**Background**
A toy brand wants a set of two small indoor quadcopters that play infrared tag in a living room, flown from the players' phones. It sells the set boxed and complete, and has it made under contract. Buyers are families. The craft will hit walls, furniture and the floor in every game.

**Goals**
- Two craft, told apart at a glance, with the tail easy to recognise in flight.
- Each fires an aimed infrared beam over 2 m, with a spot no wider than 0.5 m at that range. Hits count from every side. Five lives are shown to the player behind.
- A game lasts five minutes, with climbs and flips. Thrust is at least 1.5 times the weight.
- Radio range is 30 m.
- The battery comes out without tools and can't be put in the wrong way round. Both batteries charge at once outside the craft, each in 90 minutes or less from a USB port giving 5 V and 0.5 A.
- The set includes a full spare set of propellers for each craft. A parent can change a propeller at home.

**Constraints**
- 50,000 sets a year.
- Each craft fits within 175 x 175 x 70 mm and weighs no more than 135 g ready to fly.
- A level bump against a flat wall must not reach the propellers.
- The craft survives falls of 1.5 m onto a hard floor.
- Dry indoor use at room temperature.
- The toy safety standards EN 71-1 and IEC 62115 apply. Plastic that directly encloses cells or charging electronics meets UL 94 V-0.
- The maker is a contract toy factory with moulding, metalwork, machining, decorating, electronics and packing departments. Its regular suppliers cover castings, springs, rubber, textiles, optics, motors, batteries, cables and fasteners.

The designer's answer:

**What the air asks for**

Four rotors must carry the craft, and everything follows from its mass. I budget 113 g, so each rotor lifts 28 g in a hover. The brief's 1.5 times weight then means 42 g at full throttle.

A rotor of 32 mm radius sweeps 0.0032 m². Ideal hover power is T^1.5/√(2ρA) = 0.277^1.5/√(2 × 1.2 × 0.0032) = 1.7 W. If a propeller this small reaches 55 %, the shaft needs 3.0 W. At about 16,000 rpm that is 1.8 mN·m.

A coreless brushed 8.5 x 20 mm motor gives 2 mN·m continuously and 3.3 at its peak. At 21,000 rpm I expect 48 g of thrust for about 3.1 mN·m. On paper that is enough at 113 g, and the torque is 6 % under the motor's peak. At the 123 g of the part estimates a hover alone takes 1.8 × 123/113 = 2.0 mN·m, all that the motor gives continuously, so it must give way to a stronger one.

I consider gearing it down to a larger, slower propeller. At the 175 mm limit the radius could only grow to about 37 mm. That saves at most 1 - 32/37 = 14 % of hover power, and gears and extra bearings would eat much of it. The propeller goes straight on the motor's 1 mm shaft.

I allow 31 W on average for a game with climbs and flips. A single 3.7 V cell would have to give 31/3.7 = 8.4 A. Two cells in series halve that to 4.2 A, which small contacts can carry. I take two 350 mAh pouches.

**Four rings and a battery between them**

The rotors stand at ±38 mm in both directions. Separate hoops on thin arms would guard them, but every bump would load the roots of the arms. I make the guards the body instead: four hollow rings that run into each other, split level at 23 mm above the floor. A ring reaches 38.9 mm from its rotor axis and a blade tip 32, so a flat wall stops 6.9 mm from the blades.

The battery has to live between the ducts. Laid flat, a 27 x 43 mm cell has its corner 29.5 mm from the nearest rotor axis, inside the 33.2 mm bore. Stood on edge along the spine, the pair fits a cartridge 10.8 mm wide and 54 mm long, whose corners lie 34.4 mm from the axis. It slides up into a well from below, and the controller lies flat just above the well, where three blades reach down into the cartridge.

Both cut corners of the cartridge are on one side, so the well refuses it when it is turned round. A sliding acetal release holds it. The tongue reaches 1.4 mm under a lug on the case, and a nail pulls it back against a spring. The spring gives 2.3 N at rest and, at 1 N/mm, 3.7 N as the lug comes free. The travel of 2.3 mm leaves 0.9 mm to spare.

**Shells, cups and propellers**

The body has 1 mm walls, of ABS in the upper shell and of a PC/ABS blend in the lower frame. At 100,000 of each half a year, injection moulding is the clear choice. The split at the middle of the rings lets each half leave its mould in a straight pull, and the bores widen away from it by 1.5 degrees. Twelve catches round the rims and four screws close the body. Each catch is a loop on the lower frame that snaps over a barb with 0.3 mm of overlap. Screws alone would leave the outer rims free to gape in a crash.

Each motor stands in a cup on three spokes, and the cups are also the craft's feet. Six ribs grip the can 0.2 mm tight on the diameter. Between them a gap of 0.3 to 0.45 mm lets air pass round the can and out of the open foot. That matters, because a hover leaves 1.1² × 1.9 = 2.3 W of heat in each motor. The motors may then run 55 to 65 K above the room, close under the point where ABS softens. At 123 g, the sum of the part estimates, the heat is 2.3 × (123/113)² = 2.7 W and the rise 65 to 77 K, which can reach that point. That is why the frame is of the blend. It softens later, but it is 3 g heavier and fills thin walls less easily, so the mould's first shots must show that it reaches the rims. A game takes 31 W to a hover's 24, which leaves about (31/24)^(4/3) = 1.4 times the heat. At a rise of 91 to 108 K the blend may soften too, one more reason to change the motors. The inner spoke is thicker and carries the motor's leads in a groove from below.

The propellers are moulded in polypropylene, which bends where a stiffer plastic would chip. There are two hands, one for each diagonal, so that their torques cancel. The bore is 5.5 mm deep and tight only over its top 2.5 mm, by 0.04 mm, so a short lift frees it. A stamped steel key does the lifting. It is 0.91 mm thick, for the 1.0 mm gap under the hub.

**Shooting and being shot**

The emitter's own beam is 20 degrees wide, which makes a 0.7 m spot at 2 m. A polycarbonate lens in the nose barrel roughly halves the angle, for a spot of about 0.37 m.

For hits, receivers on four sides would need four windows and four leads. I use one receiver, looking up at a mirror funnel inside a clear dome. The mirror stands 53 mm or more above the floor, over the rings, the propellers and the tail fin, so it sees all round. Five lamps behind a clear window in the tail show the lives, and a silver fin marks the rear. One craft is blue with red propellers, the other red with blue ones.

**Wiring and charging**

All sockets sit on top of the controller. The nose, tail, dome and radio leads each have their own pin count, so none can be swapped. The radio is a bought Wi-Fi module in the left arm as seen from ahead, with its antenna outward and more than 25 mm from the cells. The power switch feeds only the controller's supply. With it off, the motor transistors are held off too, so a small switch will do.

Each battery charges head down in its own dock, on the same kind of three blades. The third contact is the midpoint, which lets the charger balance the cells. The port's 2.5 W, at 90 % efficiency and a mean of 7.4 V, gives 0.3 A. So 350 mAh takes 70 minutes plus the taper at the end. The battery's case and cap and both dock halves are V-0 ABS.

**Putting it together**

The lower frame carries most of the parts and is filled from above: release and spring, switch, motors, radio, tail lamps and window, nose, then the controller. Only the motors' leads are pressed into their grooves from below. The upper shell arrives with receiver, dome, collar and fin already on it. Its lead has slack, so the shell can be held aside while it is plugged in. The shell then snaps down, four screws go in from below, and the propellers are pressed on. The cells are soldered to their board on the bench and slid into the case, and the cap is welded on with ultrasound. For repair, four screws and the catches open the body. The battery is replaced whole.

**Against the brief**

- Size: met, at about 155 x 156 x 60 mm, or 64 mm high with the taller cells named below, inside 175 x 175 x 70 mm.
- Mass: not shown yet. The budget is 113 g, but adding up part estimates gives nearer 123 g. That leaves 12 g under the limit of 135 g for the larger cells, grilles and new motors named below, whose masses must be worked out. To be weighed.
- Thrust: missed with the grilles named below. At 123 g the present motors give 4 × 48/123 = 1.6 times weight on paper, but at 135 g only 4 × 48/135 = 1.4, before the grilles take their share. To be tested with the grilles and new motors.
- Five-minute game: missed. 0.35 Ah/4.2 A = 5.0 minutes, with no reserve, so an ageing battery will fall short. At 123 g the draw is 4.2 × (123/113)^1.5 = 4.8 A, and even a new one lasts 4.4 minutes. The cells must grow taller, to 400 mAh, the most that charges in 90 minutes, and the motors must become brushless. At the 135 g limit, which the grilles named below may use up, the present motors would draw 4.2 × (135/113)^1.5 = 5.5 A; I expect brushless ones to need a fifth less, 4.4 A, which gives 5.5 minutes. The buyer must say whether an aged battery may give less. To be tested.
- Beam: the 0.37 m spot is measured to half strength. The receiver also answers to weaker light round it, so the 0.5 m limit isn't shown: the emitter's current must be set so that hits end inside it. The 2 m range, hits from every side and the 30 m radio range are to be tested.
- Tail marking and colours: met, by the silver fin and the blue and red shells.
- Five lives: each lamp has its wire, but the lamps aren't drawn on their board yet. Their spacing must be worked out so that they can be counted through the fluted window.
- Battery removal and keying: met, with 3.7 N at the nail and two corners cut by 2.8 mm.
- Charging: both at once is met, with two docks. The time, about 80 minutes each, or 90 with 400 mAh, is to be tested. The latter leaves almost nothing for the dock's two lamps, which take up to 40 of the port's 500 mA, so they must be dimmed.
- Spare propellers: met, with eight in the box and a key. For a parent to change one safely, each hub still needs a letter for its hand, as nothing marks the two apart.
- Level bump: met, with 6.9 mm.
- Falls of 1.5 m: 0.113 × 9.81 × 1.5 = 1.7 J per fall, or 2.0 J at 135 g. To be tested.
- V-0 enclosures: to be tested. The grade must hold V-0 at the battery's 0.9 mm walls.
- Toy standards: missed, because a finger can reach the propellers. To be tested once the ducts are guarded.
- 50,000 sets a year: met by moulded, stamped and bought parts.

Some weak spots can't stay. The ducts are open above, and at the outer sides the blades run about 5 mm over the rim. A finger can reach them, and so can the floor when the craft lands upside down. The controller stops all four motors when it senses a jammed rotor, but the safety test must judge that. Each duct needs a grille above, which unscrews for a new propeller, and closer spokes below, to keep a child's finger out. They cost thrust and add weight: at 135 g each rotor must give 1.5 × 135/4 = 51 g through them, so the brushless motors must also be stronger than the present ones. Three things have to be worked out: how narrow the gaps must be for a child's finger and what thrust that costs, which motors and drive give 51 g through them within the 12 g left, and how the deck, dome and leads rise by 4 mm over the taller cells. The model that follows has none of these changes yet, and all of them hold up its release. Brushless motors waste less heat but will carry more weight, so the lower frame keeps its blend with them, and the cups' touch temperature must be tested after a game. Short bursts draw about 7.3 A through a fuse and contacts rated at 7 A. Both are rated for steady current, and the 4.4 A of a game is 63 % of that, so they can stay. How warm the blades get in a long climb with the new motors is to be tested.

design.py (build123d, millimetres) builds the pieces and their assembly, and ends with product, the parts list, where each made piece names the folder of its shop programs. Its other words: bodies: what moves as one, the first standing still; joins: how the copies of a body hold; joints: a tree, each at 0 in the pose drawn; stops: copies that meet at the end of a range; springs: their two ends; cables: drawn only; order: each copy with the way it comes from, and how far; show: about six seconds of the product at work; beside: lies by the product; yearly: how many are made in a year; spec: the ratings, loads, sizes and flows of such a product; drives: what moves each axis; balances: it walks, flies, swims or balances; tolerances: datums, sizes and fits that matter, by piece. Part 1 of 3:

FILE: design.py
"""A craft's own frame has its origin on the floor under the dome, and its nose toward -y."""

import math
from functools import cache

from build123d import *


# ---- Both shells
WALL = 1.0
DRAFT = 1.5
CORE_DRAFT = 0.6  # bosses, ribs and pockets
FIT, PLAY = 0.15, 0.3  # clearance on each side of a seat, and where it all falls on one side
KEYED = 0.7  # ribs and bosses end this far under the skin
ARM = 38  # from the centre to each rotor axis, in x and in y
SEAM = 23
RING_R, BORE_R, NOTCH_R, RIM_EDGE = 38.9, 33.2, 1.5, 1.5
BEAD, BEAD_H = 0.5, 1.2
CROWN_END = 82
CROWN = [(0, 21.5, 14), (16, 19.5, 12.3), (28, 15.7, 9), (40, 11.8, 5.8), (52, 8.8, 4), (65, 6.6, 3.3), (82, 5, 3)]  # x, height over the seam amidships, at the ends
BELLY_Z, BELLY_R = 6.5, 320
CATCH_ANGLES, CATCH_ARC, CATCH_WINDOW = (-46, 23, 102), 14, 8  # round each ring, from its outer side
CATCH_T, CATCH_UP, CATCH_DOWN, CATCH_CORNER, CATCH_PLAY, CATCH_LIFT = 1.0, 3.1, 1.6, 0.9, 0.05, 0.2  # play beside the wall, and over the barb
BARB, BARB_H, CATCH_LEAD = 0.35, 1.6, (0.6, 1.1)  # the loop's lead-in, across and high, is twice as wide as the barb's overlap
PEG_AT, PEG_D, PEG_Z, PEG_WAIST = 36, 4.4, 17.8, 20.2  # stub under the outer corner of each ring
PIN_D, PIN_L = 1.5, 2.5  # locating pin in each stub
SCREW_D, SCREW_L, SCREW_HEAD_D, SCREW_HEAD_H = 1.7, 6, 3.2, 1.4
PILOT_D, CLEAR_D, BOSS_D, SINK_D, SINK_FLOOR = 1.3, 2.0, 3.6, 3.6, 1.4
SHELL_SCREWS = [(0, -36), (0, 62), (-45, 0), (45, 0)]

# ---- Nose
NOSE_Z, COWL_Y, COWL_R, COWL_BACK_Y, COWL_BACK_R = 24.5, -66, 11.5, -47, 13
BARREL_STEPS = [(9.7, 3.6), (7.8, 6.8), (6.5, 8.5)]  # radius, reach ahead of the cowl
COWL_EDGE, KNURLS, KNURL_W = 0.9, 24, 1.1
GRID_PITCH, GRID_GROOVE = 1, 0.2  # on the lens's face; the grooves catch the front light, and the beam passes between them
FLANGE_R, FLANGE_T = 10.3, 1.1
TUBE_R, LENS_D, LENS_T, LENS_SAG, MOUTH = 4.2, 9.5, 1.3, 0.65, 2.4  # a focal length of 21 halves the emitter's beam to 10 degrees
BOARD_T = 1.0
GUN_Y, GUN_SIZE, GUN_PADS = -59, 14, (0, 4.5)  # front face of the gun board, and where its lead ends
SLOT_GRIP = 1.2  # how far a board's edge stands in its slot

# ---- Tail
TAIL_R, TAIL_END, TAIL_START, TAIL_HALF = 82, 75.7, 47, 23
DECK_Y, DECK_Z, DECK_SLOPE = 50.6, 36, 16  # the deck, at the fin's front
TAIL_FLOOR_Z, TAIL_FLOOR_SLOPE = 13.6, 10
WINDOW_HALF, WINDOW_H, WINDOW_LIP = 18.5, 5, 0.8
FLUTES, FLUTE_PITCH, FLUTE_W, FLUTE_DEPTH = 10, 2.6, 1.1, 0.4
FIN_ROWS = [(-8, 0, 1.1, 3.9, 6.4, 21.4), (1.5, 0.1, 0.9, 3, 4, 20.3), (11, 0.4, 0.7, 1.7, 0.5, 16.8)]  # z, front, half widths at front, middle and back, back
FIN_NOSE, FIN_RISE = 4, 22  # the ridge starts this high and climbs at this angle
FIN_ROOM = [(-8, 8.4, 2.3, 3.8, 5.1, 20.1), (1, 8.7, 1.6, 2.3, 2.7, 19.1), (6.2, 8.9, 1.1, 1.3, 1.1, 17.5)]
FIN_PEGS, FIN_PEG_D, FIN_PEG_L = (3.2, 6.6), 1.6, 2.4
LIFE_Y, LIFE_W, LIFE_H, LIFE_PADS = 68, 26, 8, (-6, -1.5)  # front face of the life board, and where its lead ends
SWITCH_Y, SWITCH_Z, SWITCH_SIZE, SWITCH_TRAVEL = 54.6, 16.4, (3.6, 8.6, 3.5), 2
KNOB, KNOB_L, SWITCH_SCREW_X = 1.5, 7, 3.7  # the knob stands 1.6 out of the cleft between the rear rings

# ---- Dome
DECK_TOP, PEDESTAL_R = 44.5, 19.1
BLEND = [(39, 27, 11.5), (42, 20.8, 15.5), (44.3, 18.9, 17.5)]  # from the side arms up to the collar: z, half width, half length
GATE_D, GATE_HOLE_D = 3, 3.8  # the upper shell's sprue, and the hole in the receiver board that clears its stub
TURRET_R, TURRET_TOP_R, TURRET_STEP, TURRET_H = 14.9, 13.2, 1.8, 3.4
LEAD_HOLE_AT, LEAD_HOLE_D = (7, -2), 6.2  # passes the receiver's plug
COLLAR_R, COLLAR_TOP_R, COLLAR_H = 19.5, 15.5, 6
DOME_R, DOME_TOP_R, DOME_H, DOME_WALL = 14.5, 11, 15.5, 1.1
SKIRT_R, SKIRT_H, SHOULDER_H = 16.1, 2.6, 4.6
RECEIVER_BOARD_R = 13.5
REFLECTOR_R, REFLECTOR_H = 9.8, 5.6
GATE_FLAT = 0.4  # on the rims of the reflector and the lens, so that the gate's stub stays inside their seats

# ---- Motor cups, spokes, motors and propellers
CUP_R, CUP_TOP, CUP_WAIST = 5.75, 21.5, 14.6
CUP_BORE_R, CUP_SEAT_R, CUP_FLOOR, CUP_HOLE_D = 4.7, 3.5, 1.2, 5.8  # air passes round the can and out of the foot, whose hole also passes the motor's plug
CUP_RIB_L, RIBS, CRUSH = 13, 6, 0.1  # the can is gripped by sharp ribs, between which the cup's wall springs
SPOKE_ANGLES, FEED_ANGLE, SPOKE_T = (-15, 105), 225, 1.1
SPOKE_TOP = [(5, 15), (17, 22.3), (35.2, 22.3)]  # distance from the rotor axis, z
SPOKE_FOOT = [(35.2, 16.3), (19, 12.5), (5, 5.5)]
FEED_FOOT, FEED_T = [(35.2, 7.4), (5, 2.5)], (3.7, 3.1)  # the thick inner spoke
GROOVE_W, PINCH_W, PINCHES = 1.2, 1.0, (11, 20, 29)  # nubs at these distances from the rotor axis pinch the leads in their groove
GROOVE = [(2.4, -1), (2.4, 6), (6.4, 6), (6.6, 11), (17, 14), (32, 14), (32.2, 11), (36, 11), (36, -1)]  # way of the motor leads
HATCH_AT, HATCH = 36.6, (3.8, 4.9)  # passes the motor's plug into the body at the groove's end
COMB_AT, COMB_TOP, COMB_NOTCH = (10.4, 7.2), 19, (1.1, 4)  # notched ribs keep the motor leads away from the seam
MOTOR_D, MOTOR_L, MOTOR_Z, SHAFT_D, SHAFT_OUT = 8.5, 20, 6.5, 1.0, 7  # 8520 coreless motor
PROP_R, PROP_Z, HUB_D, HUB_H, STUB_D, STUB_H, BLADE_Z = 32, 28, 4, 7, 3.2, 3.6, 4.9
PROP_BORE_D, PROP_GRIP, PROP_GUIDE_D, HUB_VENT_D = 0.96, 2.5, 1.04, 0.7  # the bore is tight on the shaft's end, and guides it further down
PROP_BORE_BAND = (-0.04, 0.02)  # keeps the bore 0.02 to 0.08 tight
BLADE_PLAN = [(1.2, 1.1), (6, 2.4), (12, 3.8), (19, 4.4), (26, 3.7), (30.5, 1.9)]  # radius, half chord
BLADE_ROWS = [(1, 22, 1.4), (9, 22, 1.05), (17, 18, 0.95), (25, 14, 0.9), (33, 11, 0.85)]  # radius, pitch angle, thickness
BLADE_HALF, BLADE_EDGE, CAMBER = 5, 0.7, 0.5

# ---- Battery cartridge, its well and its release
PACK_W, PACK_L, PACK_Z, CAP_H, PACK_H, PACK_WALL = 10.8, 54, 6.5, 3.5, 29.7, 0.9
KEY_CORNER, PLAIN_CORNER, PACK_PLAY = 2.8, 0.3, 0.2
CAP_FLOOR, CAP_NOTCH, RIDGE_W, RIDGE_H = 1.0, 0.45, 0.4, 0.3  # the ridge is the weld's energy director
LUG, LUG_H = 1.1, 5  # on the case's rim, for the release's tongue; its ramp is long, so that it doesn't jam the release
PACK_GATE_D, PACK_GATE_HOLE_D = 2.2, 3.2  # the case's sprue, and the hole in the well's roof that clears its stub
WELL_CORNER = (4.2, 21)  # over the seam the well's corners are open beyond this, to clear the upper shell
LOOP_L, LOOP_H, LOOP_T, LOOP_W = 14, 5, 1.8, 2.4
TAB_W, TAB_H, TAB_T, TAB_GAP, TAB_END = 5, 7.5, 1.15, 1.2, 32.4
CELL, TAPE = (3.8, 43, 27), 0.1  # 382743 pouches; the case leaves the pair 9 % to swell at its top and 13 % at its middle
INSULATOR, CUSHION, CUSHION_AT = (5.8, 24, 1), (5, 20, 3), (-1, 26.4, 23)  # foam ahead of the cells and behind them: width, height, free thickness; the middle of its back
CONTACT_Y, CONTACT_PITCH, BOARD_RIB_X = -22.5, 2.0, 3.25
PACK_SOCKET, PACK_BOARD, PACK_TAIL = (6.2, 3, 4.3), (8.2, 24.8), 0.5  # socket for three blades at 2.0 mm
CELL_TAB, CELL_TAB_PITCH, CELL_PAD_X = (2.2, 0.1), 14, 1.55  # width and thickness of a cell's tabs, and their pads on the board
CONTACT, CONTACT_L, CONTACT_HOLE_D, HEADER, HEADER_H = (0.5, 2), 3.8, 1.0, (6, 3), 1.5  # battery plug with three blades at 2.0 mm
LATCH_W, LATCH_Z, LATCH_H, TONGUE_H, LATCH_TIP, LATCH_END, LATCH_TRAVEL = 7.4, 8.3, 3.7, 1.5, 5.1, 19.5, 2.3
LATCH_PLAY, TONGUE_LEAD, TONGUE_NOSE = 0.2, (0.4, 0.5), 0.4  # play under the screw's washer; the lead-in on top of the tongue, across and high, and the land below it
BUTTON_X, BUTTON_L, BUTTON_W, BUTTON_Z, BUTTON_CORNER = 8.5, 2.4, 4.4, 6.7, 0.6
NAIL_GROOVE = (1, 0.7)  # across the flush button
LATCH_BOSS_X, LATCH_SCREW_L, WASHER_HEAD_D = 15.6, 4, 5.4
SPRING_D, SPRING_WIRE, SPRING_L, SPRING_FREE, SPRING_COILS = 2.8, 0.35, 7, 9.3, 9  # 2.3 N at rest, 3.7 N as it lets go
VENTS_Y, VENT_L, VENT_W, VENT_PITCH = 44.5, 6.5, 1.1, 2.1
TAIL_VENT, TAIL_VENT_AT = (8, 2.4), (5.5, 65.8)
CROSS_VENT, CROSS_VENT_Y, STATIC_PORT, STATIC_PORT_D = (5.6, 2.2), 36.6, (-17.5, -3), 1.5

# ---- Main board and what plugs into it
MAIN_Z, MAIN_HALF, MAIN_ENDS, MAIN_ARC_R = 38, 15.5, (-26, 23.2), 35.2
MAIN_SCREWS = [(sx * 7.3, sy * 14.5) for sx in (-1, 1) for sy in (-1, 1)]
FRAME_GATE_Y, FRAME_GATE_D = 25.5, 3.6  # the frame's sprue stands behind the board, where its stub touches nothing
MOTOR_SOCKET_AT, WIFI_SOCKET_AT = (9.85, 6.7), (-12.2, 0)  # all sockets lie on top of the board
GUN_SOCKET_AT, TAIL_SOCKET_AT, EYE_SOCKET_AT = (0, -14.5), (0, 20.2), (11.6, 0)
PICOBLADE, SH = (1.25, 3, 5.5, 3.5), (1.0, 3, 4.2, 2.9)  # Molex PicoBlade 53048, JST SH: pitch, ends, depth, height
GUN_WAYS = 5  # no two signal leads share a pin count; the gun's three wires take the middle ways
PICOBLADE_MOUTH, PICOBLADE_PLUG = 4.45, (3.95, 3.2, 1.05)  # from the pins to the mouth; length, height and flange of the 51021 plug
SOCKET_WALL, PLUG_OUT, PLUG_GRIP, TAIL_D, PIN_SIDE, PIN_HOLE_D = 0.5, 1.8, 0.04, 0.5, 0.32, 0.5
CORE_D, PAD_PITCH, MOTOR_WIRE_D = 0.5, 1.5, 0.6  # signal wires, the pads that they are soldered to, and the motors' 28 AWG wires
WIFI_X, WIFI_Z, WIFI_SIZE, WIFI_PADS_X = -29, 10.5, (12.3, 20), -24.2  # ESP-M2 module in the left arm; its antenna points outward, 30 from the cells
WIFI_CAN, WIFI_CAN_MARGIN = (9, 9.5, 2), 1.25  # its shield can, and the bare board between that and the inner end
BARO_AT, FOAM, FOAM_CORNER, FOAM_HOLE_D = (0, 13.5), (5.6, 2), 0.8, 3.4

# ---- Dock
DOCK_W, DOCK_L, DOCK_H, DOCK_SEAM, DOCK_CORNER, DOCK_BEVEL, DOCK_WALL = 37, 70, 19, 8.4, 4.5, 2, 1.3
DOCK_GAP = 0.2  # at the seam, so that the screws always clamp the board
POCKET_DEPTH, POCKET_PLAY, POCKET_LEAD = 8.8, 0.25, 0.3
DOCK_SCREWS, DOCK_BOARD, DOCK_BOARD_Z = (25, 56), (32, 65), 2.8
LAMP_AT, LAMP_D = (12.4, -13), 3
JACK_SIZE, JACK_Y, BARREL_D = (6, 10, 5), 28.4, 3.5  # socket for a 3.5 x 1.35 barrel plug

# ---- Key and leads
KEY_L, KEY_T, KEY_HEAD, KEY_TIP, KEY_HOLE = 43, 0.91, 11, 8.5, 5
FORK_L, FORK_SLOT, FORK_ANGLE, FORK_BEND_R = 6.5, 2, 45, 1.5
USB_SHELL, USB_GRIP, BARREL_GRIP, BARREL_L = (12, 12, 4.5), (15.5, 20, 7.5), (8, 17), 9.5  # USB type A
USB_PANEL, USB_WINDOWS, BARREL_RINGS = (11, 9, 0.3), (2, 2.5, 6), (2.5, 5)
LEAD_D, RELIEF_D, RELIEF_L = 2.6, 5.6, 9

# ---- Sizes that follow from those above
NOTCH_AT = ARM + math.sqrt((RING_R + NOTCH_R) ** 2 - ARM**2)
TAIL_CENTRE = TAIL_END - TAIL_R
CASE_Z, PACK_TOP = PACK_Z + CAP_H, PACK_Z + PACK_H
CAP_RIM = CAP_H - RIDGE_H
PACK_BOARD_Y = CONTACT_Y + PACK_SOCKET[1] / 2  # its front face
CELL_FRONT, CELL_Z = PACK_BOARD_Y + BOARD_T + INSULATOR[2], PACK_Z + CAP_FLOOR + CELL[2] / 2
CELL_X, CELL_BACK = (CELL[0] + TAPE) / 2, CELL_FRONT + CELL[1]
WELL_X = PACK_W / 2 + PACK_PLAY + WALL
SPRING_Z = LATCH_Z + LATCH_H / 2
LATCH_SCREW_Z = LATCH_Z + LATCH_H + LATCH_PLAY
TONGUE_NOSE_Z = TONGUE_H - TONGUE_LEAD[1]
MAIN_TOP = MAIN_Z + BOARD_T
SWITCH_TOP = SWITCH_Z + SWITCH_SIZE[2]
DOCK_BOARD_TOP = DOCK_BOARD_Z + BOARD_T
CORNERS = [(-1, -1), (1, -1), (1, 1), (-1, 1)]
UP = (Align.CENTER, Align.CENTER, Align.MIN)
DOWN = (Align.CENTER, Align.CENTER, Align.MAX)


def slant(length, degrees):
    return length * math.tan(math.radians(degrees))


def level(z):
    return Plane.XY.offset(z)


def on_all_rings(shape):
    """A feature drawn about the origin for the ring at +x, +y, and its mirror images on the other three."""
    first = shape.moved(Pos(ARM, ARM))
    pair = [first, first.mirror(Plane.YZ)]
    return pair + [one.mirror(Plane.XZ) for one in pair]


def turned(*points):
    """A solid of revolution about z, from the corners (radius, z) of its section."""
    with BuildPart() as solid:
        with BuildSketch(Plane.XZ):
            Polygon(*points, align=None)
        revolve(axis=Axis.Z)
    return solid.part


def pilot_hole(depth):
    """For a tapping screw, with a lead-in; it runs down from z = 0."""
    return turned((0, 0), (CLEAR_D / 2 - 0.1, 0), (PILOT_D / 2, -0.3), (PILOT_D / 2, -depth), (0, -depth))


def crush_ribs():
    """V-ribs round a motor's can, which enters over their ramps and stands at z = 0, on their steps."""
    tip, root = MOTOR_D / 2 - CRUSH, CUP_BORE_R + 0.1
    with BuildPart() as ribs:
        with BuildSketch():
            with PolarLocations(0, RIBS):
                Polygon((tip, 0), (root, -0.45), (root, 0.45), align=None)
        extrude(amount=CUP_RIB_L)
        add(turned((0, CUP_RIB_L - 1.5), (tip - 0.05, CUP_RIB_L - 1.5), (root, CUP_RIB_L), (0, CUP_RIB_L)), mode=Mode.SUBTRACT)
        with BuildSketch():
            with PolarLocations((CUP_SEAT_R + root) / 2, RIBS):
                Rectangle(root - CUP_SEAT_R, WALL)
        extrude(amount=CUP_FLOOR - MOTOR_Z, taper=-CORE_DRAFT)
    return ribs.part


def ring_sector(points, arc, angle):
    """The section (radius, z) swept through an arc that is centred on the angle."""
    with BuildPart() as sector:
        with BuildSketch(Plane.XZ.rotated((0, 0, angle - arc / 2))):
            Polygon(*points, align=None)
        revolve(axis=Axis.Z, revolution_arc=arc)
    return sector.part


# ======== The skin that both shells are cut from; side is 1 above the seam and -1 below it


def ring_outline(inset, z):
    """Four rings that run into each other through small round notches."""
    centre = Vector(ARM, ARM)
    touch = centre + (Vector(NOTCH_AT, 0) - centre).normalized() * (RING_R - inset)
    ring = (touch, centre + Vector(RING_R - inset, 0).rotate(Axis.Z, 45), Vector(touch.Y, touch.X))
    notch = (Vector(touch.X, -touch.Y), Vector(NOTCH_AT - NOTCH_R - inset, 0), touch)
    with BuildSketch(level(z)) as outline:
        with BuildLine():
            for turn in range(0, 360, 90):
                for arc in (notch, ring):
                    ThreePointArc(*(point.rotate(Axis.Z, turn) for point in arc))
        make_face()
    return outline.sketch


def crown(inset):
    """All that lies under the arched top: high along the spine, low at the outer sides."""
    rows = [(-x, *heights) for x, *heights in CROWN[:0:-1]] + CROWN
    with BuildPart() as arch:
        for y, column in ((-CROWN_END, 2), (0, 1), (CROWN_END, 2)):
            top = [(row[0], SEAM + row[column] - 1.1 * inset) for row in rows]
            with BuildSketch(Plane.XZ.offset(-y)):
                with BuildLine():
                    add(Edge.make_spline([Vector(point) for point in top], parameters=[row[0] for row in rows]))
                    Polyline(top[-1], (top[-1][0], 0), (top[0][0], 0), top[0])
                make_face()
        loft()
    return arch.part


def ducts(side, inset):
    """The four bores, which widen away from the seam."""
    near, far = -2, SEAM + 2
    duct = turned((0, SEAM + side * near), *((BORE_R + inset + slant(h, DRAFT), SEAM + side * h) for h in (near, far)), (0, SEAM + side * far))
    return on_all_rings(duct.rotate(Axis.Z, FEED_ANGLE + 70))


def tail_body(side, inset, start):
    """The wedge between the rear rings: a deck above, a floor below, and an arc behind."""
    z, slope = (DECK_Z, -DECK_SLOPE) if side > 0 else (TAIL_FLOOR_Z, TAIL_FLOOR_SLOPE)
    face = Plane((0, DECK_Y, z), x_dir=(1, 0, 0), z_dir=Vector(0, 0, 1).rotate(Axis.X, slope)).offset(-side * inset)
    drum = turned((0, SEAM + side * start), *((TAIL_R - inset - slant(h, DRAFT), SEAM + side * h) for h in (start, SEAM)), (0, SEAM + side * SEAM))
    with BuildPart() as tail:
        with Locations((0, TAIL_CENTRE)):
            add(drum)
        with Locations((0, TAIL_START - inset, 0)):
            Box(2 * (TAIL_HALF - inset), TAIL_R, 2 * SEAM, align=(Align.CENTER, Align.MIN, Align.MIN), mode=Mode.INTERSECT)
        split(bisect_by=face, keep=Keep.BOTTOM if side > 0 else Keep.TOP)
        if not inset:
            fillet([e for e in tail.edges() if e.center().Y > TAIL_END - 1 and abs(e.center().Z - SEAM) > 1], WALL)
    return tail.part


@cache
def hull(side, inset=0.0):
    """The outer body of a shell; with an inset, the room inside it, which runs past the seam."""
    start = -1 if inset else 0
    with BuildPart() as saucer:
        if side > 0:
            add(crown(inset))
        else:
            with Locations((0, 0, BELLY_Z + BELLY_R)):
                Sphere(BELLY_R - inset, rotation=(0, 0, 90))
    with BuildPart() as bridge:
        with BuildSketch(Plane.XZ.offset(-COWL_Y - inset)):
            with Locations((0, NOSE_Z)):
                Circle(COWL_R - inset)
        with BuildSketch(Plane.XZ.offset(-COWL_BACK_Y - inset)):
            with Locations((0, NOSE_Z)):
                Circle(COWL_BACK_R - inset)
        loft(ruled=True)
        if not inset:
            fillet(bridge.faces().sort_by(Axis.Y)[0].edges(), COWL_EDGE)
        split(bisect_by=level(SEAM + side * start), keep=Keep.TOP if side > 0 else Keep.BOTTOM)
        add(tail_body(side, inset, start))
        add(ducts(side, inset + 0.2), mode=Mode.SUBTRACT)
    with BuildPart() as body:
        loft([ring_outline(inset + slant(h, DRAFT), SEAM + side * h).face() for h in (start, SEAM)], ruled=True)
        add(saucer.part, mode=Mode.INTERSECT)
        add(ducts(side, inset), mode=Mode.SUBTRACT)
        if inset != KEYED:
            skin = max(body.faces(), key=lambda f: f.area * (f.geom_type in (GeomType.BSPLINE, GeomType.SPHERE)))
            fillet(skin.edges(), RIM_EDGE - inset)
        add(bridge.part)
        if side > 0:
            foot, top, step = DECK_TOP - 6, DECK_TOP - inset, DECK_TOP + TURRET_STEP - inset / 2
            add(turned((0, foot), (PEDESTAL_R - inset + slant(6, DRAFT), foot), (PEDESTAL_R - inset, top), (TURRET_R - inset, top), (TURRET_R - inset, step),
                       (TURRET_TOP_R - inset / 2, top + TURRET_H), (0, top + TURRET_H)))
            for z, half_width, half_length in BLEND:
                with BuildSketch(level(z - inset)):
                    Ellipse(half_length - inset, half_width - inset, rotation=90)
            loft()
    return body.part


@cache
def inner_side(side):
    """The room in a shell up to the middle of its wall, and all that lies across the seam."""
    with BuildPart() as room:
        add(hull(side, KEYED))
        with Locations(level(SEAM)):
            Box(6 * ARM, 6 * ARM, 2 * SEAM, align=DOWN if side > 0 else UP)
    return room.part


def end_openings(side):
    """The mouth for the nose barrel and the slot for the tail window, as they cut one shell."""
    mouth = BARREL_STEPS[0][0] + FIT
    with BuildPart() as openings:
        with BuildSketch(Plane.XZ.offset(-COWL_Y - 2 * WALL)):
            with Locations((0, NOSE_Z)):
                Circle(mouth)
                if side > 0:
                    Rectangle(2 * mouth, 2 * (NOSE_Z - SEAM), align=(Align.CENTER, Align.MAX))
        extrude(amount=3 * WALL)
        with Locations((0, TAIL_END - 1.5, SEAM)):
            Box(2 * (WINDOW_HALF + FIT), 6, WINDOW_H + 2 * FIT)
    return openings.part


def at_catches(points, arc):
    """The section (radius, z), swept through an arc at each of the twelve catches."""
    return [one for angle in CATCH_ANGLES for one in on_all_rings(ring_sector(points, arc, angle))]


def deck_plane():
    return Plane((0, DECK_Y, DECK_Z), x_dir=(1, 0, 0), z_dir=Vector(0, 0, 1).rotate(Axis.X, -DECK_SLOPE))


def flange_rib(side):
    """Stands behind the barrel's flange, from the cowl's wall to a little inside the flange's rim."""
    with BuildPart() as rib:
        with Locations((0, COWL_Y + WALL + FLANGE_T + 2 * FIT, NOSE_Z + side * (FLANGE_R - 1.6))):
            Box(8, WALL, 4, align=(Align.CENTER, Align.MIN, Align.MIN if side > 0 else Align.MAX))
    return rib.part


@cache
def make_upper_shell():
    with BuildPart() as bead:  # runs round the seam; at each catch it gives way to a barb
        add(extrude(ring_outline(-BEAD, SEAM), amount=BEAD_H, mode=Mode.PRIVATE))
        fillet(bead.edges().group_by(Axis.Z)[-1], BEAD / 2)
        add(on_all_rings(turned((0, SEAM), (BORE_R - BEAD, SEAM), (BORE_R - BEAD, SEAM + BEAD_H - BEAD), (BORE_R + KEYED, SEAM + 2 * BEAD_H), (0, SEAM + 2 * BEAD_H))), mode=Mode.SUBTRACT)
        gap = [(RING_R - BEAD, SEAM), (RING_R + 2, SEAM), (RING_R + 2, SEAM + 2), (RING_R - BEAD, SEAM + 2)]
        add(at_catches(gap, CATCH_ARC + 0.6), mode=Mode.SUBTRACT)
        add(at_catches([(RING_R - KEYED, SEAM), (RING_R + BARB, SEAM), (RING_R + BARB, SEAM + BARB_H), (RING_R - KEYED, SEAM + BARB_H)], CATCH_WINDOW - 0.6))
    corners = [(sx * (ARM + PEG_AT / math.sqrt(2)), sy * (ARM + PEG_AT / math.sqrt(2))) for sx, sy in CORNERS]
    with BuildPart() as inside:
        with BuildSketch(level(SEAM)):  # screw bosses
            with Locations(SHELL_SCREWS):
                Circle(BOSS_D / 2 - 0.1)
        extrude(amount=SEAM, taper=-CORE_DRAFT)
        with BuildSketch(level(SEAM)):  # pads above the locating pins
            with Locations(corners):
                Circle(PEG_D / 2)
        extrude(amount=6, taper=-CORE_DRAFT)
        with BuildSketch(level(NOSE_Z + GUN_SIZE / 2 + PLAY)):  # holds the gun board down
            with Locations((0, GUN_Y + BOARD_T / 2)):
                Rectangle(WALL, 3)
        extrude(amount=8, taper=-CORE_DRAFT)
        with BuildSketch(level(SEAM + LIFE_H / 2 + PLAY)):  # hold the life board down
            with Locations((0, LIFE_Y + BOARD_T / 2)), GridLocations(LIFE_W - 6, 0, 2, 1):
                Rectangle(WALL, 3)
        extrude(amount=6, taper=-CORE_DRAFT)
        add(flange_rib(1))
        add(inner_side(1), mode=Mode.INTERSECT)
        with Locations(level(SEAM)):
            with Locations(corners):
                Cone(PIN_D / 2 - 0.1, PIN_D / 2, PIN_L, align=DOWN)
            with Locations(SHELL_SCREWS):
                add(pilot_hole(SCREW_L - SINK_FLOOR + 0.8), rotation=(180, 0, 0), mode=Mode.SUBTRACT)
    with BuildPart() as shell:
        add([hull(1), bead.part])
        add([hull(1, WALL), end_openings(1)], mode=Mode.SUBTRACT)
        add(inside.part)
        with Locations((*LEAD_HOLE_AT, DECK_TOP + TURRET_H)):
            Cylinder(LEAD_HOLE_D / 2, 3 * WALL, mode=Mode.SUBTRACT)
        with Locations([(0, DECK_Y + y, DECK_Z - slant(y, DECK_SLOPE)) for y in FIN_PEGS]):
            Cylinder(FIN_PEG_D / 2 + 0.1, 4 * WALL, mode=Mode.SUBTRACT)
    return shell.part


# ======== Lower frame


def pack_section(grow, z, shift=0.0):
    """The cartridge's outline at z, grown all round. Two corners are cut and two square, so that it is refused at the mouth if it is turned round."""
    x, y = (size / 2 + grow - slant(z - PACK_Z, CORE_DRAFT) for size in (PACK_W, PACK_L))
    key, plain = (max(corner + 0.59 * grow, PLAIN_CORNER) for corner in (KEY_CORNER, PLAIN_CORNER))
    with BuildSketch(level(z + shift)) as section:
        Polygon((x, y - key), (x - key, y), (plain - x, y), (-x, y - plain), (-x, plain - y), (plain - x, -y), (x - key, -y), (x, key - y), align=None)
    return section.sketch.face()


def pack_prism(grow, z0, z1, shift=0.0):
    return Solid.make_loft([pack_section(grow, z, shift).outer_wire() for z in (z0, z1)], ruled=True)


def catch(angle):
    """A loop that stands up from the lower ring, with a lead-in under the descending barb."""
    inner, outer, top = RING_R + CATCH_PLAY, RING_R + CATCH_PLAY + CATCH_T, SEAM + CATCH_UP
    root, (across, high) = RING_R - BEAD, CATCH_LEAD
    with BuildPart() as loop:
        add(ring_sector([(root, SEAM - CATCH_DOWN), (outer - 0.3, SEAM - CATCH_DOWN), (outer, SEAM - 1), (outer, top), (inner + across, top), (inner, top - high), (inner, SEAM), (root, SEAM)], CATCH_ARC + 2, angle))
        with BuildSketch(Plane.YZ.rotated((0, 0, angle))) as face:
            Rectangle(2 * slant(RING_R, CATCH_ARC / 2), top, align=(Align.CENTER, Align.MIN))
            fillet(face.vertices().group_by(Axis.Y)[-1], CATCH_CORNER)
        extrude(amount=2 * RING_R, mode=Mode.INTERSECT)
        add(catch_window(angle, root - 1), mode=Mode.SUBTRACT)
    return loop.part


def catch_window(angle, inner):
    top = SEAM + BARB_H + CATCH_LIFT
    return ring_sector([(inner, SEAM - 3), (RING_R + 2, SEAM - 3), (RING_R + 2, top), (inner, top)], CATCH_WINDOW, angle)


def spoke(angle, foot, thickness):
    """A fin from the cup to the ring; thickness is taken at the floor, at the cup and at the ring."""
    with BuildPart() as fin:
        for reach, t in zip((CUP_R - 1, RING_R), thickness):
            with BuildSketch(Plane.YZ.offset(reach)):
                Polygon((-t / 2, 0), (t / 2, 0), (t / 2 + slant(SEAM, CORE_DRAFT), SEAM), (-t / 2 - slant(SEAM, CORE_DRAFT), SEAM), align=None)
        loft(ruled=True)
        with BuildSketch(Plane.XZ) as side:
            Polygon(*SPOKE_TOP, *foot, align=None)
            fillet([v for v in side.vertices() if 2 * CUP_R < v.X < BORE_R], 8)
        extrude(amount=CUP_R, both=True, mode=Mode.INTERSECT)
    return fin.part.rotate(Axis.Z, angle)


def motor_mount():
    """A cup that grips the motor's can and is the craft's foot, on three spokes."""
    with BuildPart() as mount:
        add(turned((0, 0), (CUP_R - slant(CUP_WAIST, 1), 0), (CUP_R, CUP_WAIST), (CUP_R - slant(CUP_TOP - CUP_WAIST, 1), CUP_TOP), (0, CUP_TOP)))
        fillet(mount.edges().filter_by(GeomType.CIRCLE).sort_by(Axis.Z)[0], 1.2)
        add([spoke(angle, SPOKE_FOOT, (SPOKE_T, SPOKE_T)) for angle in SPOKE_ANGLES] + [spoke(FEED_ANGLE, FEED_FOOT, FEED_T)])
        add(turned((0, CUP_FLOOR), (CUP_BORE_R - slant(CUP_TOP - CUP_FLOOR, CORE_DRAFT), CUP_FLOOR), (CUP_BORE_R, CUP_TOP), (0, CUP_TOP)), mode=Mode.SUBTRACT)
        Hole(CUP_HOLE_D / 2)
        with Locations(level(MOTOR_Z)):  # for an 8520 coreless motor
            add(crush_ribs(), rotation=(0, 0, FEED_ANGLE + 30))
    return mount.part


def lead_groove():
    """The motor's plug goes down through the cup's foot and up through the hatch; the leads are then pressed into the groove from below."""
    with BuildPart() as groove:
        with BuildSketch(Plane.YZ):
            Polygon((-GROOVE_W / 2 - slant(16, CORE_DRAFT), -1), (GROOVE_W / 2 + slant(16, CORE_DRAFT), -1), (GROOVE_W / 2, 15), (-GROOVE_W / 2, 15), align=None)
        extrude(amount=RING_R)
        with BuildSketch(Plane.XZ):
            Polygon(*GROOVE, align=None)
        extrude(amount=GROOVE_W, both=True, mode=Mode.INTERSECT)
        with Locations([(reach, way * (PINCH_W + WALL) / 2, -1) for reach in PINCHES for way in (-1, 1)]):
            Cone(WALL / 2 - 0.1, WALL / 2 + 0.1, SEAM - 3, align=UP, mode=Mode.SUBTRACT)
        with BuildSketch(level(GROOVE[-2][1])):
            with Locations((HATCH_AT, 0)):
                Rectangle(*HATCH)
        extrude(amount=-BELLY_Z, taper=-CORE_DRAFT)
    return groove.part.rotate(Axis.Z, FEED_ANGLE)


@cache
def belly_openings():
    """All that is cut into the lower frame from below."""
    with BuildPart() as cuts:
        add(pack_prism(PACK_PLAY, 0, PACK_TOP + PACK_PLAY))
        with BuildSketch(level(PACK_Z + TAB_H + 2 * PACK_PLAY)):  # recesses for the cartridge's end tabs, whose roofs back them against a thumb
            Rectangle(TAB_W + 0.5, PACK_L + 2 * (PACK_PLAY + 2 * TAB_T + TAB_GAP))
        extrude(amount=-PACK_Z - TAB_H, taper=-CORE_DRAFT)
        with Locations((0, 0, PACK_Z + 2.5)):
            Box(TAB_W + 0.6, 2 * (TAB_END + PACK_PLAY), 4, align=DOWN)
        with BuildSketch(level(CASE_Z + LUG_H + 2 * PACK_PLAY)):  # window for the cartridge's lug and the release's tongue
            Rectangle(PACK_W / 2 + LUG + PACK_PLAY, LATCH_W + 0.4, align=(Align.MIN, Align.CENTER))
        extrude(amount=-CASE_Z, taper=-CORE_DRAFT)
        with BuildSketch(level(LATCH_Z)):  # window for its button
            with Locations((BUTTON_X - FIT, 0)):
                RectangleRounded(BUTTON_L + LATCH_TRAVEL + 2 * FIT, BUTTON_W + 0.4, BUTTON_CORNER, align=(Align.MIN, Align.CENTER))
        extrude(amount=-3)
        with BuildSketch(level(SEAM - SINK_FLOOR)):  # counterbores of the screws
            with Locations(SHELL_SCREWS):
                Circle(SINK_D / 2)
        extrude(amount=-SEAM, taper=-CORE_DRAFT)
        with BuildSketch(level(SWITCH_Z)):
            with Locations((0, SWITCH_Y)):
                Rectangle(KNOB + 0.7, KNOB + SWITCH_TRAVEL + 2.4)
        extrude(amount=-5, taper=-CORE_DRAFT)
        add(on_all_rings(lead_groove()))
    return cuts.part


def belly_vents():
    with BuildPart() as vents:
        with BuildSketch(level(BELLY_Z + 6)):
            with GridLocations(VENT_PITCH, 2 * VENTS_Y, 3, 2):
                Rectangle(VENT_W, VENT_L)
            with Locations((0, CROSS_VENT_Y)):
                Rectangle(*CROSS_VENT)
        extrude(amount=-6)
        with BuildSketch(level(SEAM - 4)):
            with Locations((0, TAIL_VENT_AT[1])), GridLocations(2 * TAIL_VENT_AT[0], 0, 2, 1):
                Rectangle(*TAIL_VENT)
        extrude(amount=-4)
        with Locations((*STATIC_PORT, BELLY_Z + 1)):  # lets the air's pressure in to the barometer
            Cylinder(STATIC_PORT_D / 2, 3)
    return vents.part


def slotted_posts(width, y, reach, depth, floor, top):
    """Two posts that hold an upright board by its edges; its front face is at y, and depth is (before, behind) it."""
    with BuildPart() as posts:
        with BuildSketch(level(top)):
            with Locations((0, y + (depth[1] - depth[0]) / 2)), GridLocations(width - 2 * SLOT_GRIP + reach, 0, 2, 1):
                Rectangle(reach, sum(depth))
        extrude(amount=BELLY_Z - top, taper=-CORE_DRAFT)
        with BuildSketch(level(floor)):
            with Locations((0, y + BOARD_T / 2)):
                Rectangle(width + 2 * PLAY, BOARD_T + 2 * FIT)
        extrude(amount=top - floor, taper=-CORE_DRAFT, mode=Mode.SUBTRACT)
        with BuildSketch(level(top - 0.6)):  # lead-in
            with Locations((0, y + BOARD_T / 2)):
                Rectangle(width + 2 * FIT, BOARD_T + FIT)
        extrude(amount=0.6, taper=-30, mode=Mode.SUBTRACT)
    return posts.part


@cache
def make_lower_frame():
    corners = [(sx * (ARM + PEG_AT / math.sqrt(2)), sy * (ARM + PEG_AT / math.sqrt(2))) for sx, sy in CORNERS]
    roof, spring_seat = PACK_TOP + PACK_PLAY + WALL, LATCH_END + SPRING_L
    with BuildPart() as inside:
        add(pack_prism(PACK_PLAY + WALL, BELLY_Z, roof))  # battery well
        with BuildSketch(level(SEAM - 0.5)):
            with GridLocations(2 * WELL_CORNER[0] + PACK_W, 2 * WELL_CORNER[1] + PACK_W, 2, 2):
                Rectangle(PACK_W, PACK_W)
        extrude(amount=SEAM, taper=-CORE_DRAFT, mode=Mode.SUBTRACT)
        for top, near, far in ((SEAM - 0.5, WELL_CORNER[1], PACK_L / 2 + 1.4), (PACK_Z + TAB_H + 1.6, PACK_L / 2, TAB_END + 1.4)):
            with BuildSketch(level(top)):  # ties the well's ends to the rings, and roofs the tabs' recesses
                with GridLocations(0, near + far, 1, 2):
                    Rectangle(4 * WELL_X, far - near)
            extrude(amount=BELLY_Z - top, taper=-CORE_DRAFT)
        with BuildSketch(level(SEAM)):  # towers of the four screws
            with Locations(SHELL_SCREWS[1:]):
                Circle(SINK_D / 2 + WALL)
            with Locations(SHELL_SCREWS[0]):
                Rectangle(2 * WELL_X, SINK_D + 2 * WALL)
        extrude(amount=BELLY_Z - SEAM, taper=-CORE_DRAFT)
        with BuildSketch(level(MAIN_Z)):  # bosses of the main board
            with Locations(MAIN_SCREWS):
                Circle(BOSS_D / 2)
        extrude(amount=BELLY_Z - MAIN_Z, taper=-CORE_DRAFT)
        with Locations((0, FRAME_GATE_Y, roof)):
            Cylinder(FRAME_GATE_D / 2, MAIN_Z - roof, align=UP)
        with BuildSketch(level(COMB_TOP)):  # combs of the motor leads
            with GridLocations(0, 2 * COMB_AT[1], 1, 2):
                Rectangle(2 * (COMB_AT[0] + 2 * WALL), WALL)
        extrude(amount=BELLY_Z - COMB_TOP, taper=-CORE_DRAFT)
        with BuildSketch(level(COMB_TOP - COMB_NOTCH[1])):
            with GridLocations(2 * COMB_AT[0], 2 * COMB_AT[1], 2, 2):
                Rectangle(COMB_NOTCH[0], 2 * WALL)
        extrude(amount=COMB_NOTCH[1], taper=-DRAFT, mode=Mode.SUBTRACT)
        with BuildSketch(level(LATCH_Z + LATCH_H)):  # guides of the release, and the seat of its spring
            with Locations(((WELL_X + BUTTON_X + 4) / 2 - 0.3, 0)):
                Rectangle(BUTTON_X + 4 - WELL_X, LATCH_W + 0.4 + 2 * WALL)
            with Locations((spring_seat - 0.5, 0)):
                Rectangle(3, SPRING_D + 0.3 + 2 * WALL)
        extrude(amount=BELLY_Z - LATCH_Z - LATCH_H, taper=-CORE_DRAFT)
        with Locations((WELL_X - 0.05, 0, LATCH_Z)):
            Box(LATCH_END - WELL_X + 2, LATCH_W + 0.4, LATCH_H, align=(Align.MIN, Align.CENTER, Align.MIN), mode=Mode.SUBTRACT)
            Box(LATCH_END - WELL_X, LATCH_W + 0.4, 2, align=(Align.MIN, Align.CENTER, Align.MAX))
        with BuildSketch(Plane.YZ.offset(spring_seat)):
            with Locations((0, SPRING_Z + 2)):
                SlotCenterToCenter(4, SPRING_D + 0.2, rotation=90)
        extrude(amount=-3, mode=Mode.SUBTRACT)
        with Locations((LATCH_BOSS_X, 0, LATCH_Z)):
            Cone(BOSS_D / 2, BOSS_D / 2 - 0.05, LATCH_SCREW_Z - LATCH_Z, align=UP)
        with BuildSketch(level(SWITCH_TOP)):  # pocket of the switch, and the boss of the screw whose washer clamps it
            with Locations((0, SWITCH_Y)):
                Rectangle(SWITCH_SIZE[0] + 2 * (WALL + PLAY), SWITCH_SIZE[1] + 2 * (WALL + PLAY))
        extrude(amount=BELLY_Z - SWITCH_TOP, taper=-CORE_DRAFT)
        with Locations((SWITCH_SCREW_X, SWITCH_Y, SWITCH_TOP)):
            Cone(BOSS_D / 2 + 0.1, BOSS_D / 2, SWITCH_TOP - TAIL_FLOOR_Z, align=DOWN)
        with BuildSketch(level(SWITCH_Z)):
            with Locations((0, SWITCH_Y)):
                Rectangle(SWITCH_SIZE[0] + 0.2, SWITCH_SIZE[1] + 0.2)
        extrude(amount=SWITCH_SIZE[2], taper=-2, mode=Mode.SUBTRACT)
        add(slotted_posts(GUN_SIZE, GUN_Y, 6, (1.25, 2.25), NOSE_Z - GUN_SIZE / 2, SEAM - 0.2))
        add(slotted_posts(LIFE_W, LIFE_Y, 2.5, (1.25, 4.1), SEAM - LIFE_H / 2, SEAM - 0.2))
        with Locations((WIFI_X, 0)):
            add(slotted_posts(WIFI_SIZE[1], -BOARD_T / 2, 2.5, (1.25, 2.25), WIFI_Z, WIFI_Z + 7))
        add(flange_rib(-1))
        add(inner_side(-1), mode=Mode.INTERSECT)
    with BuildPart() as frame:
        add([hull(-1), *on_all_rings(motor_mount())])
        add([hull(-1, WALL), end_openings(-1)], mode=Mode.SUBTRACT)
        add([inside.part, *(one for angle in CATCH_ANGLES for one in on_all_rings(catch(angle)))])
        with Locations(level(SEAM)), Locations(corners):
            add(turned((0, 0), (PEG_D / 2 - 0.04, 0), (PEG_D / 2, PEG_WAIST - SEAM), (PEG_D / 2 - 0.06, PEG_Z - SEAM), (0, PEG_Z - SEAM)))
            Cone(PIN_D / 2, PIN_D / 2 + 0.08, SEAM - PEG_Z - 1.2, align=DOWN, mode=Mode.SUBTRACT)
        add([belly_openings(), belly_vents()], mode=Mode.SUBTRACT)
        with Locations(level(SEAM)), Locations(SHELL_SCREWS):
            Cylinder(CLEAR_D / 2, 2 * SINK_FLOOR, align=DOWN, mode=Mode.SUBTRACT)
        with Locations(level(MAIN_Z)):
            with Locations(MAIN_SCREWS):
                add(pilot_hole(SCREW_L - BOARD_T + 0.8), mode=Mode.SUBTRACT)
            with Locations((0, CONTACT_Y)):  # window for the battery's blades
                Box(HEADER[0] + 0.4, HEADER[1] + 0.4, 3, align=DOWN, mode=Mode.SUBTRACT)
            Cylinder(PACK_GATE_HOLE_D / 2, 3, align=DOWN, mode=Mode.SUBTRACT)
        with Locations((LATCH_BOSS_X, 0, LATCH_SCREW_Z), (SWITCH_SCREW_X, SWITCH_Y, SWITCH_TOP)):
            add(pilot_hole(LATCH_SCREW_L + 0.5), mode=Mode.SUBTRACT)
    return frame.part


# ======== Propellers and motors


def blade_line(y, pitch):
    """Height of the blade's middle surface at y across it; the leading edge, at +y, is the high one."""
    return BLADE_Z + slant(y, pitch) + CAMBER * (0.5 - (y / BLADE_HALF) ** 2)


@cache
def make_propeller_b():
    """Turns anticlockwise, seen from above."""
    with BuildPart() as blade:
        for radius, pitch, thick in BLADE_ROWS:
            faces = [[(y, blade_line(y, pitch) + way * (BLADE_EDGE if y else thick) / 2) for y in (-BLADE_HALF, 0, BLADE_HALF)] for way in (1, -1)]
            with BuildSketch(Plane.YZ.offset(radius)):
                with BuildLine():
                    for face in faces:
                        ThreePointArc(*face)
                    for end in (0, -1):
                        Line(faces[0][end], faces[1][end])
                make_face()
        loft()
        with BuildSketch():
            with BuildLine():
                for way in (1, -1):
                    Spline(*((r, way * half) for r, half in BLADE_PLAN), (PROP_R, 0), tangents=((1, way * 0.28), (0, -way)))
                Line(BLADE_PLAN[0], (BLADE_PLAN[0][0], -BLADE_PLAN[0][1]))
            make_face()
        extrude(amount=2 * HUB_H, mode=Mode.INTERSECT)
    with BuildPart() as propeller:
        add(turned((0, 0), (STUB_D / 2 - 0.1, 0), (STUB_D / 2, STUB_H - 0.6), (HUB_D / 2, STUB_H), (HUB_D / 2, HUB_H - 0.9), (HUB_D / 2 - 0.7, HUB_H), (0, HUB_H)))
        with PolarLocations(0, 3):
            add(blade.part)
        bore, guide, depth = PROP_BORE_D / 2, PROP_GUIDE_D / 2, MOTOR_Z + MOTOR_L + SHAFT_OUT - PROP_Z  # for a 1 mm motor shaft, which bottoms in it
        add(turned((0, 0), (guide + 0.3, 0), (guide, 0.4), (guide, depth - PROP_GRIP - 0.3), (bore, depth - PROP_GRIP), (bore, depth), (0, depth)), mode=Mode.SUBTRACT)
        Hole(HUB_VENT_D / 2)
    return propeller.part


@cache
def make_propeller_a():
    """Turns clockwise, seen from above."""
    with BuildPart() as propeller:
        add(mirror(make_propeller_b(), Plane.XZ, mode=Mode.PRIVATE))
    return propeller.part


def make_motor_can():
    """Steel can with its magnet, two bronze bushes and the brush cap."""
    r, bush = MOTOR_D / 2, SHAFT_D / 2 + 0.02
    return turned((0, 0), (r - 0.3, 0), (r, 0.3), (r, MOTOR_L - 0.4), (r - 0.4, MOTOR_L), (1.4, MOTOR_L), (1.4, MOTOR_L + 0.5), (bush, MOTOR_L + 0.5),
                  (bush, MOTOR_L - 2), (0.9, MOTOR_L - 2), (0.9, 6.5), (bush, 6.5), (bush, 4.6), (2.9, 4.6), (2.9, MOTOR_L - 0.5), (r - 0.4, MOTOR_L - 0.5),
                  (r - 0.4, 3), (1.1, 3), (1.1, 1.2), (0, 1.2))


def make_motor_rotor():
    """Shaft, commutator and hollow winding."""
    r, top = SHAFT_D / 2, MOTOR_L + SHAFT_OUT
    return turned((0, 1.2), (r, 1.2), (r, 1.8), (1, 1.8), (1, 3.5), (3.65, 3.5), (3.65, MOTOR_L - 1.5), (3.1, MOTOR_L - 1.5), (3.1, 4.5), (r, 4.5), (r, top - 0.15), (r - 0.15, top), (0, top))


# ======== Dome; the collar and the bell stand on the shell's round deck, at z = 0


def make_collar():
    with BuildPart() as collar:
        with BuildSketch(Plane.XZ):
            with BuildLine():
                flank = SagittaArc((COLLAR_R, 0.6), (COLLAR_TOP_R, COLLAR_H), -0.25)
                Polyline(flank @ 1, (DOME_R + FIT, COLLAR_H), (DOME_R + FIT, SHOULDER_H), (SKIRT_R, SKIRT_H), (SKIRT_R + 0.6, SKIRT_H - 0.3), (COLLAR_R - 1.6, 0.6), (COLLAR_R - 1.6, 0), (COLLAR_R, 0), flank @ 0)
            make_face()
        revolve(axis=Axis.Z)
    return collar.part


def make_dome():
    """A clear bell with a flat top; its shoulder lies under the collar, and its ledge over the receiver board."""
    ledge, waist = TURRET_H + BOARD_T + PLAY, DOME_H - 3.8
    with BuildPart() as dome:
        with BuildSketch(Plane.XZ) as section:
            with BuildLine():
                outer = SagittaArc((DOME_R, COLLAR_H), (DOME_TOP_R + 0.4, waist), -0.45)
                inner = SagittaArc((DOME_R - 1.4, COLLAR_H - 0.2), (DOME_TOP_R + 0.4 - DOME_WALL, waist - 0.4), -0.4)
                Polyline(outer @ 1, (DOME_TOP_R, DOME_H), (0, DOME_H), (0, DOME_H - DOME_WALL), (DOME_TOP_R - DOME_WALL, DOME_H - DOME_WALL), inner @ 1)
                Polyline(inner @ 0, (DOME_R - 1.35, ledge), (RECEIVER_BOARD_R + FIT, ledge), (RECEIVER_BOARD_R + 1.5 * FIT, TURRET_H), (TURRET_R + FIT, TURRET_STEP + 0.3), (TURRET_R + 1.6 * FIT, 0),
                         (SKIRT_R, 0), (SKIRT_R, SKIRT_H), (DOME_R + FIT, SHOULDER_H), outer @ 0)
            make_face()
            fillet(section.vertices().group_by(Axis.Y)[-1].sort_by(Axis.X)[-1], 1.2)
        revolve(axis=Axis.Z)
    return dome.part


def make_reflector():
    """A mirror funnel, rim at z = 0, that turns level beams down onto the receiver."""
    with BuildPart() as reflector:
        with BuildSketch(Plane.XZ):
            with BuildLine():
                mirror_face = SagittaArc((REFLECTOR_R, -1), (0.7, -REFLECTOR_H), -0.5)
                back = SagittaArc((REFLECTOR_R - 1.2, 0), (0.5, 1.3 - REFLECTOR_H), -0.5)
                Polyline(mirror_face @ 0, (REFLECTOR_R, 0), back @ 0)
                Polyline(mirror_face @ 1, (0, -REFLECTOR_H), (0, 1.3 - REFLECTOR_H), back @ 1)
            make_face()
        revolve(axis=Axis.Z)
        split(bisect_by=Plane.YZ.offset(REFLECTOR_R - GATE_FLAT), keep=Keep.BOTTOM)
    return reflector.part

# ======== Nose and tail


def make_nose_barrel():
    """Points along +z from the cowl's face; the tube inside narrows the beam."""
    (r1, z1), (r2, z2), (r3, z3) = BARREL_STEPS
    back, tube_end, seat, lens = -WALL - FLANGE_T - FIT, COWL_Y - GUN_Y + PLAY, z3 - MOUTH, LENS_D / 2 + 0.1
    with BuildPart() as barrel:
        add(turned((FLANGE_R, back), (FLANGE_R, -WALL - FIT), (r1, -WALL - FIT), (r1 - 0.05, z1 - 1.8), (r1 - 0.5, z1 - 1.5), (r1 - 0.55, z1 - 0.4), (r1 - 0.9, z1), (r2, z1),
                   (r2 - 0.05, z2 - 0.4), (r2 - 0.4, z2), (r3, z2), (r3 - 0.05, z3 - 0.4), (r3 - 0.4, z3), (lens + 0.6, z3), (lens, z3 - 0.9), (lens, seat), (TUBE_R, seat),
                   (TUBE_R + 0.15, tube_end), (TUBE_R + 1.1, tube_end), (TUBE_R + 1.25, z2 - 1.8), (r2 - 1.15, z2 - 1.8), (r2 - 1.05, z1 - 1.1), (r1 - 1.5, z1 - 1.1), (r1 - 1.1, z1 - 2.4), (r1 - 1.05, back)))
        with BuildSketch(level(z1 - 1.8)):  # knurl round the largest step
            with PolarLocations(r1 - 0.5, KNURLS, start_angle=180 / KNURLS):
                Rectangle(0.8, KNURL_W)
        extrude(amount=1.3, taper=3)
    return barrel.part


def make_nose_lens():
    """Its flat face, with a grid of grooves, looks along +z; its convex back reaches into the barrel's tube."""
    r, lines = LENS_D / 2, int(LENS_D / GRID_PITCH) - 1
    with BuildPart() as lens:
        with BuildSketch(Plane.XZ):
            with BuildLine():
                back = TangentArc((0, -LENS_SAG), (TUBE_R - 0.2, 0), tangent=(1, 0))
                Polyline(back @ 1, (r - 0.2, 0), (r, 0.2), (r, LENS_T), (0, LENS_T), back @ 0)
            make_face()
        revolve(axis=Axis.Z)
        split(bisect_by=Plane.YZ.offset(r - GATE_FLAT), keep=Keep.BOTTOM)
        for plane in (Plane.XZ, Plane.YZ):
            with BuildSketch(plane):
                with Locations((0, LENS_T)), GridLocations(GRID_PITCH, 0, lines, 1):
                    RegularPolygon(GRID_GROOVE / 2, 4)
            extrude(amount=LENS_D, both=True, mode=Mode.SUBTRACT)
    return lens.part


def fin_body(rows):
    with BuildPart() as body:
        for z, front, nose, middle, heel, back in rows:
            with BuildSketch(level(z)):
                with BuildLine():
                    sides = [ThreePointArc((way * nose, front), (way * middle, (front + back) / 2), (way * heel, back)) for way in (1, -1)]
                    Line(sides[0] @ 0, sides[1] @ 0)
                    Line(sides[0] @ 1, sides[1] @ 1)
                make_face()
        loft()
    return body.part


def fin_foot():
    return Plane((0, 0, 0), x_dir=(1, 0, 0), z_dir=deck_plane().z_dir)


def make_tail_fin():
    """Its origin is the front of its foot, which lies on the sloping deck."""
    with BuildPart() as fin:
        add(fin_body(FIN_ROWS))
        split(bisect_by=Plane((0, 0, FIN_NOSE), x_dir=(1, 0, 0), z_dir=Vector(0, 0, 1).rotate(Axis.X, FIN_RISE)), keep=Keep.BOTTOM)
        add(fin_body(FIN_ROOM), mode=Mode.SUBTRACT)
        split(bisect_by=fin_foot(), keep=Keep.TOP)
        with Locations([(0, y, 1 - slant(y, DECK_SLOPE)) for y in FIN_PEGS]):
            Cone(FIN_PEG_D / 2 - 0.08, FIN_PEG_D / 2, FIN_PEG_L + 1, align=DOWN)
    return fin.part


def make_tail_window():
    """A fluted strip, with its origin in the middle of its outer face; its lips lie behind the shells' walls."""
    back = WALL + 0.2
    with BuildPart() as window:
        with Locations((0, -TAIL_R)):
            add(turned((TAIL_R, -WINDOW_H / 2), (TAIL_R, WINDOW_H / 2), (TAIL_R - back, WINDOW_H / 2), (TAIL_R - back, WINDOW_H / 2 + WINDOW_LIP), (TAIL_R - back - WALL, WINDOW_H / 2 + WINDOW_LIP),
                       (TAIL_R - back - WALL, -WINDOW_H / 2 - WINDOW_LIP), (TAIL_R - back, -WINDOW_H / 2 - WINDOW_LIP), (TAIL_R - back, -WINDOW_H / 2)))
        Box(2 * WINDOW_HALF, WINDOW_HALF, 2 * WINDOW_H, mode=Mode.INTERSECT)
        for k in range(FLUTES):
            x = (k - (FLUTES - 1) / 2) * FLUTE_PITCH
            with Locations((x, math.sqrt(TAIL_R**2 - x**2) - TAIL_R + FLUTE_W / 2 - FLUTE_DEPTH)):
                Cylinder(FLUTE_W / 2, 2 * WINDOW_H, mode=Mode.SUBTRACT)
    return window.part


# ======== Battery cartridge, with its origin in the middle of the cap's underside


def make_battery_case():
    with BuildPart() as case:
        add(pack_prism(0, CASE_Z, PACK_TOP, -PACK_Z))
        chamfer(case.edges().group_by(Axis.Z)[-1], 0.25)
        add(pack_prism(-PACK_WALL, CASE_Z, PACK_TOP - PACK_WALL, -PACK_Z), mode=Mode.SUBTRACT)
        with BuildSketch(level(PACK_H - PACK_WALL)):  # ribs that the board bears on, and with it the cells in a crash
            with Locations((0, PACK_BOARD_Y - 0.75)), GridLocations(2 * BOARD_RIB_X + 1.6, 0, 2, 1):
                Rectangle(1.6, 1.4)
        extrude(amount=CAP_H + PACK_WALL + 1 - PACK_H, taper=CORE_DRAFT)
        with BuildSketch(Plane.XZ):  # the lug's ramp pushes the release's tongue aside, and its underside rests on it
            with Locations((PACK_W / 2, CAP_H)):
                Polygon((-0.3, 0), (LUG, 0), (LUG, 0.5), (-0.1, LUG_H), (-0.3, LUG_H), align=None)
        extrude(amount=LATCH_W / 2 - PACK_PLAY, both=True)
        with Locations((0, CONTACT_Y, PACK_H)):
            Box(PACK_SOCKET[0] + 0.1, PACK_SOCKET[1] + 2 * FIT, 3 * PACK_WALL, mode=Mode.SUBTRACT)
    return case.part


def end_tab():
    """The section of a U-shaped tab at the +y end, as (y, z); the two centre the cartridge in its recesses, and the release holds it."""
    root = PACK_L / 2 + PACK_PLAY
    inner, outer, end = root + TAB_T, root + TAB_T + TAB_GAP, root + 2 * TAB_T + TAB_GAP
    return [(root - 1, 0), (inner, 0), (inner + 0.1, TAB_H - TAB_T), (outer - 0.1, TAB_H - TAB_T), (outer, 0.7), (outer + 0.6, 0), (TAB_END, 0), (TAB_END, TAB_T),
            (end + 0.3, TAB_T), (end, 1.5), (end - 0.1, TAB_H - 0.6), (end - 0.7, TAB_H), (root + 0.7, TAB_H), (root + 0.1, TAB_H - 0.6), (root, CAP_RIM - 0.4), (root - 1, CAP_RIM - 0.4)]


def weld_ridge():
    """Runs round the cap's rim under the middle of the case's wall, and melts away in the weld."""
    def flank(way):
        rows = ((RIDGE_W / 2, CASE_Z - RIDGE_H), (0.04, CASE_Z))
        return Solid.make_loft([pack_section(way * half - PACK_WALL / 2, z, -PACK_Z).outer_wire() for half, z in rows], ruled=True)

    with BuildPart() as ridge:
        add(flank(1))
        add(flank(-1), mode=Mode.SUBTRACT)
        Box(2 * PACK_W, LATCH_W + 0.6, 2 * CAP_H, align=(Align.MIN, Align.CENTER, Align.MIN), mode=Mode.SUBTRACT)
    return ridge.part
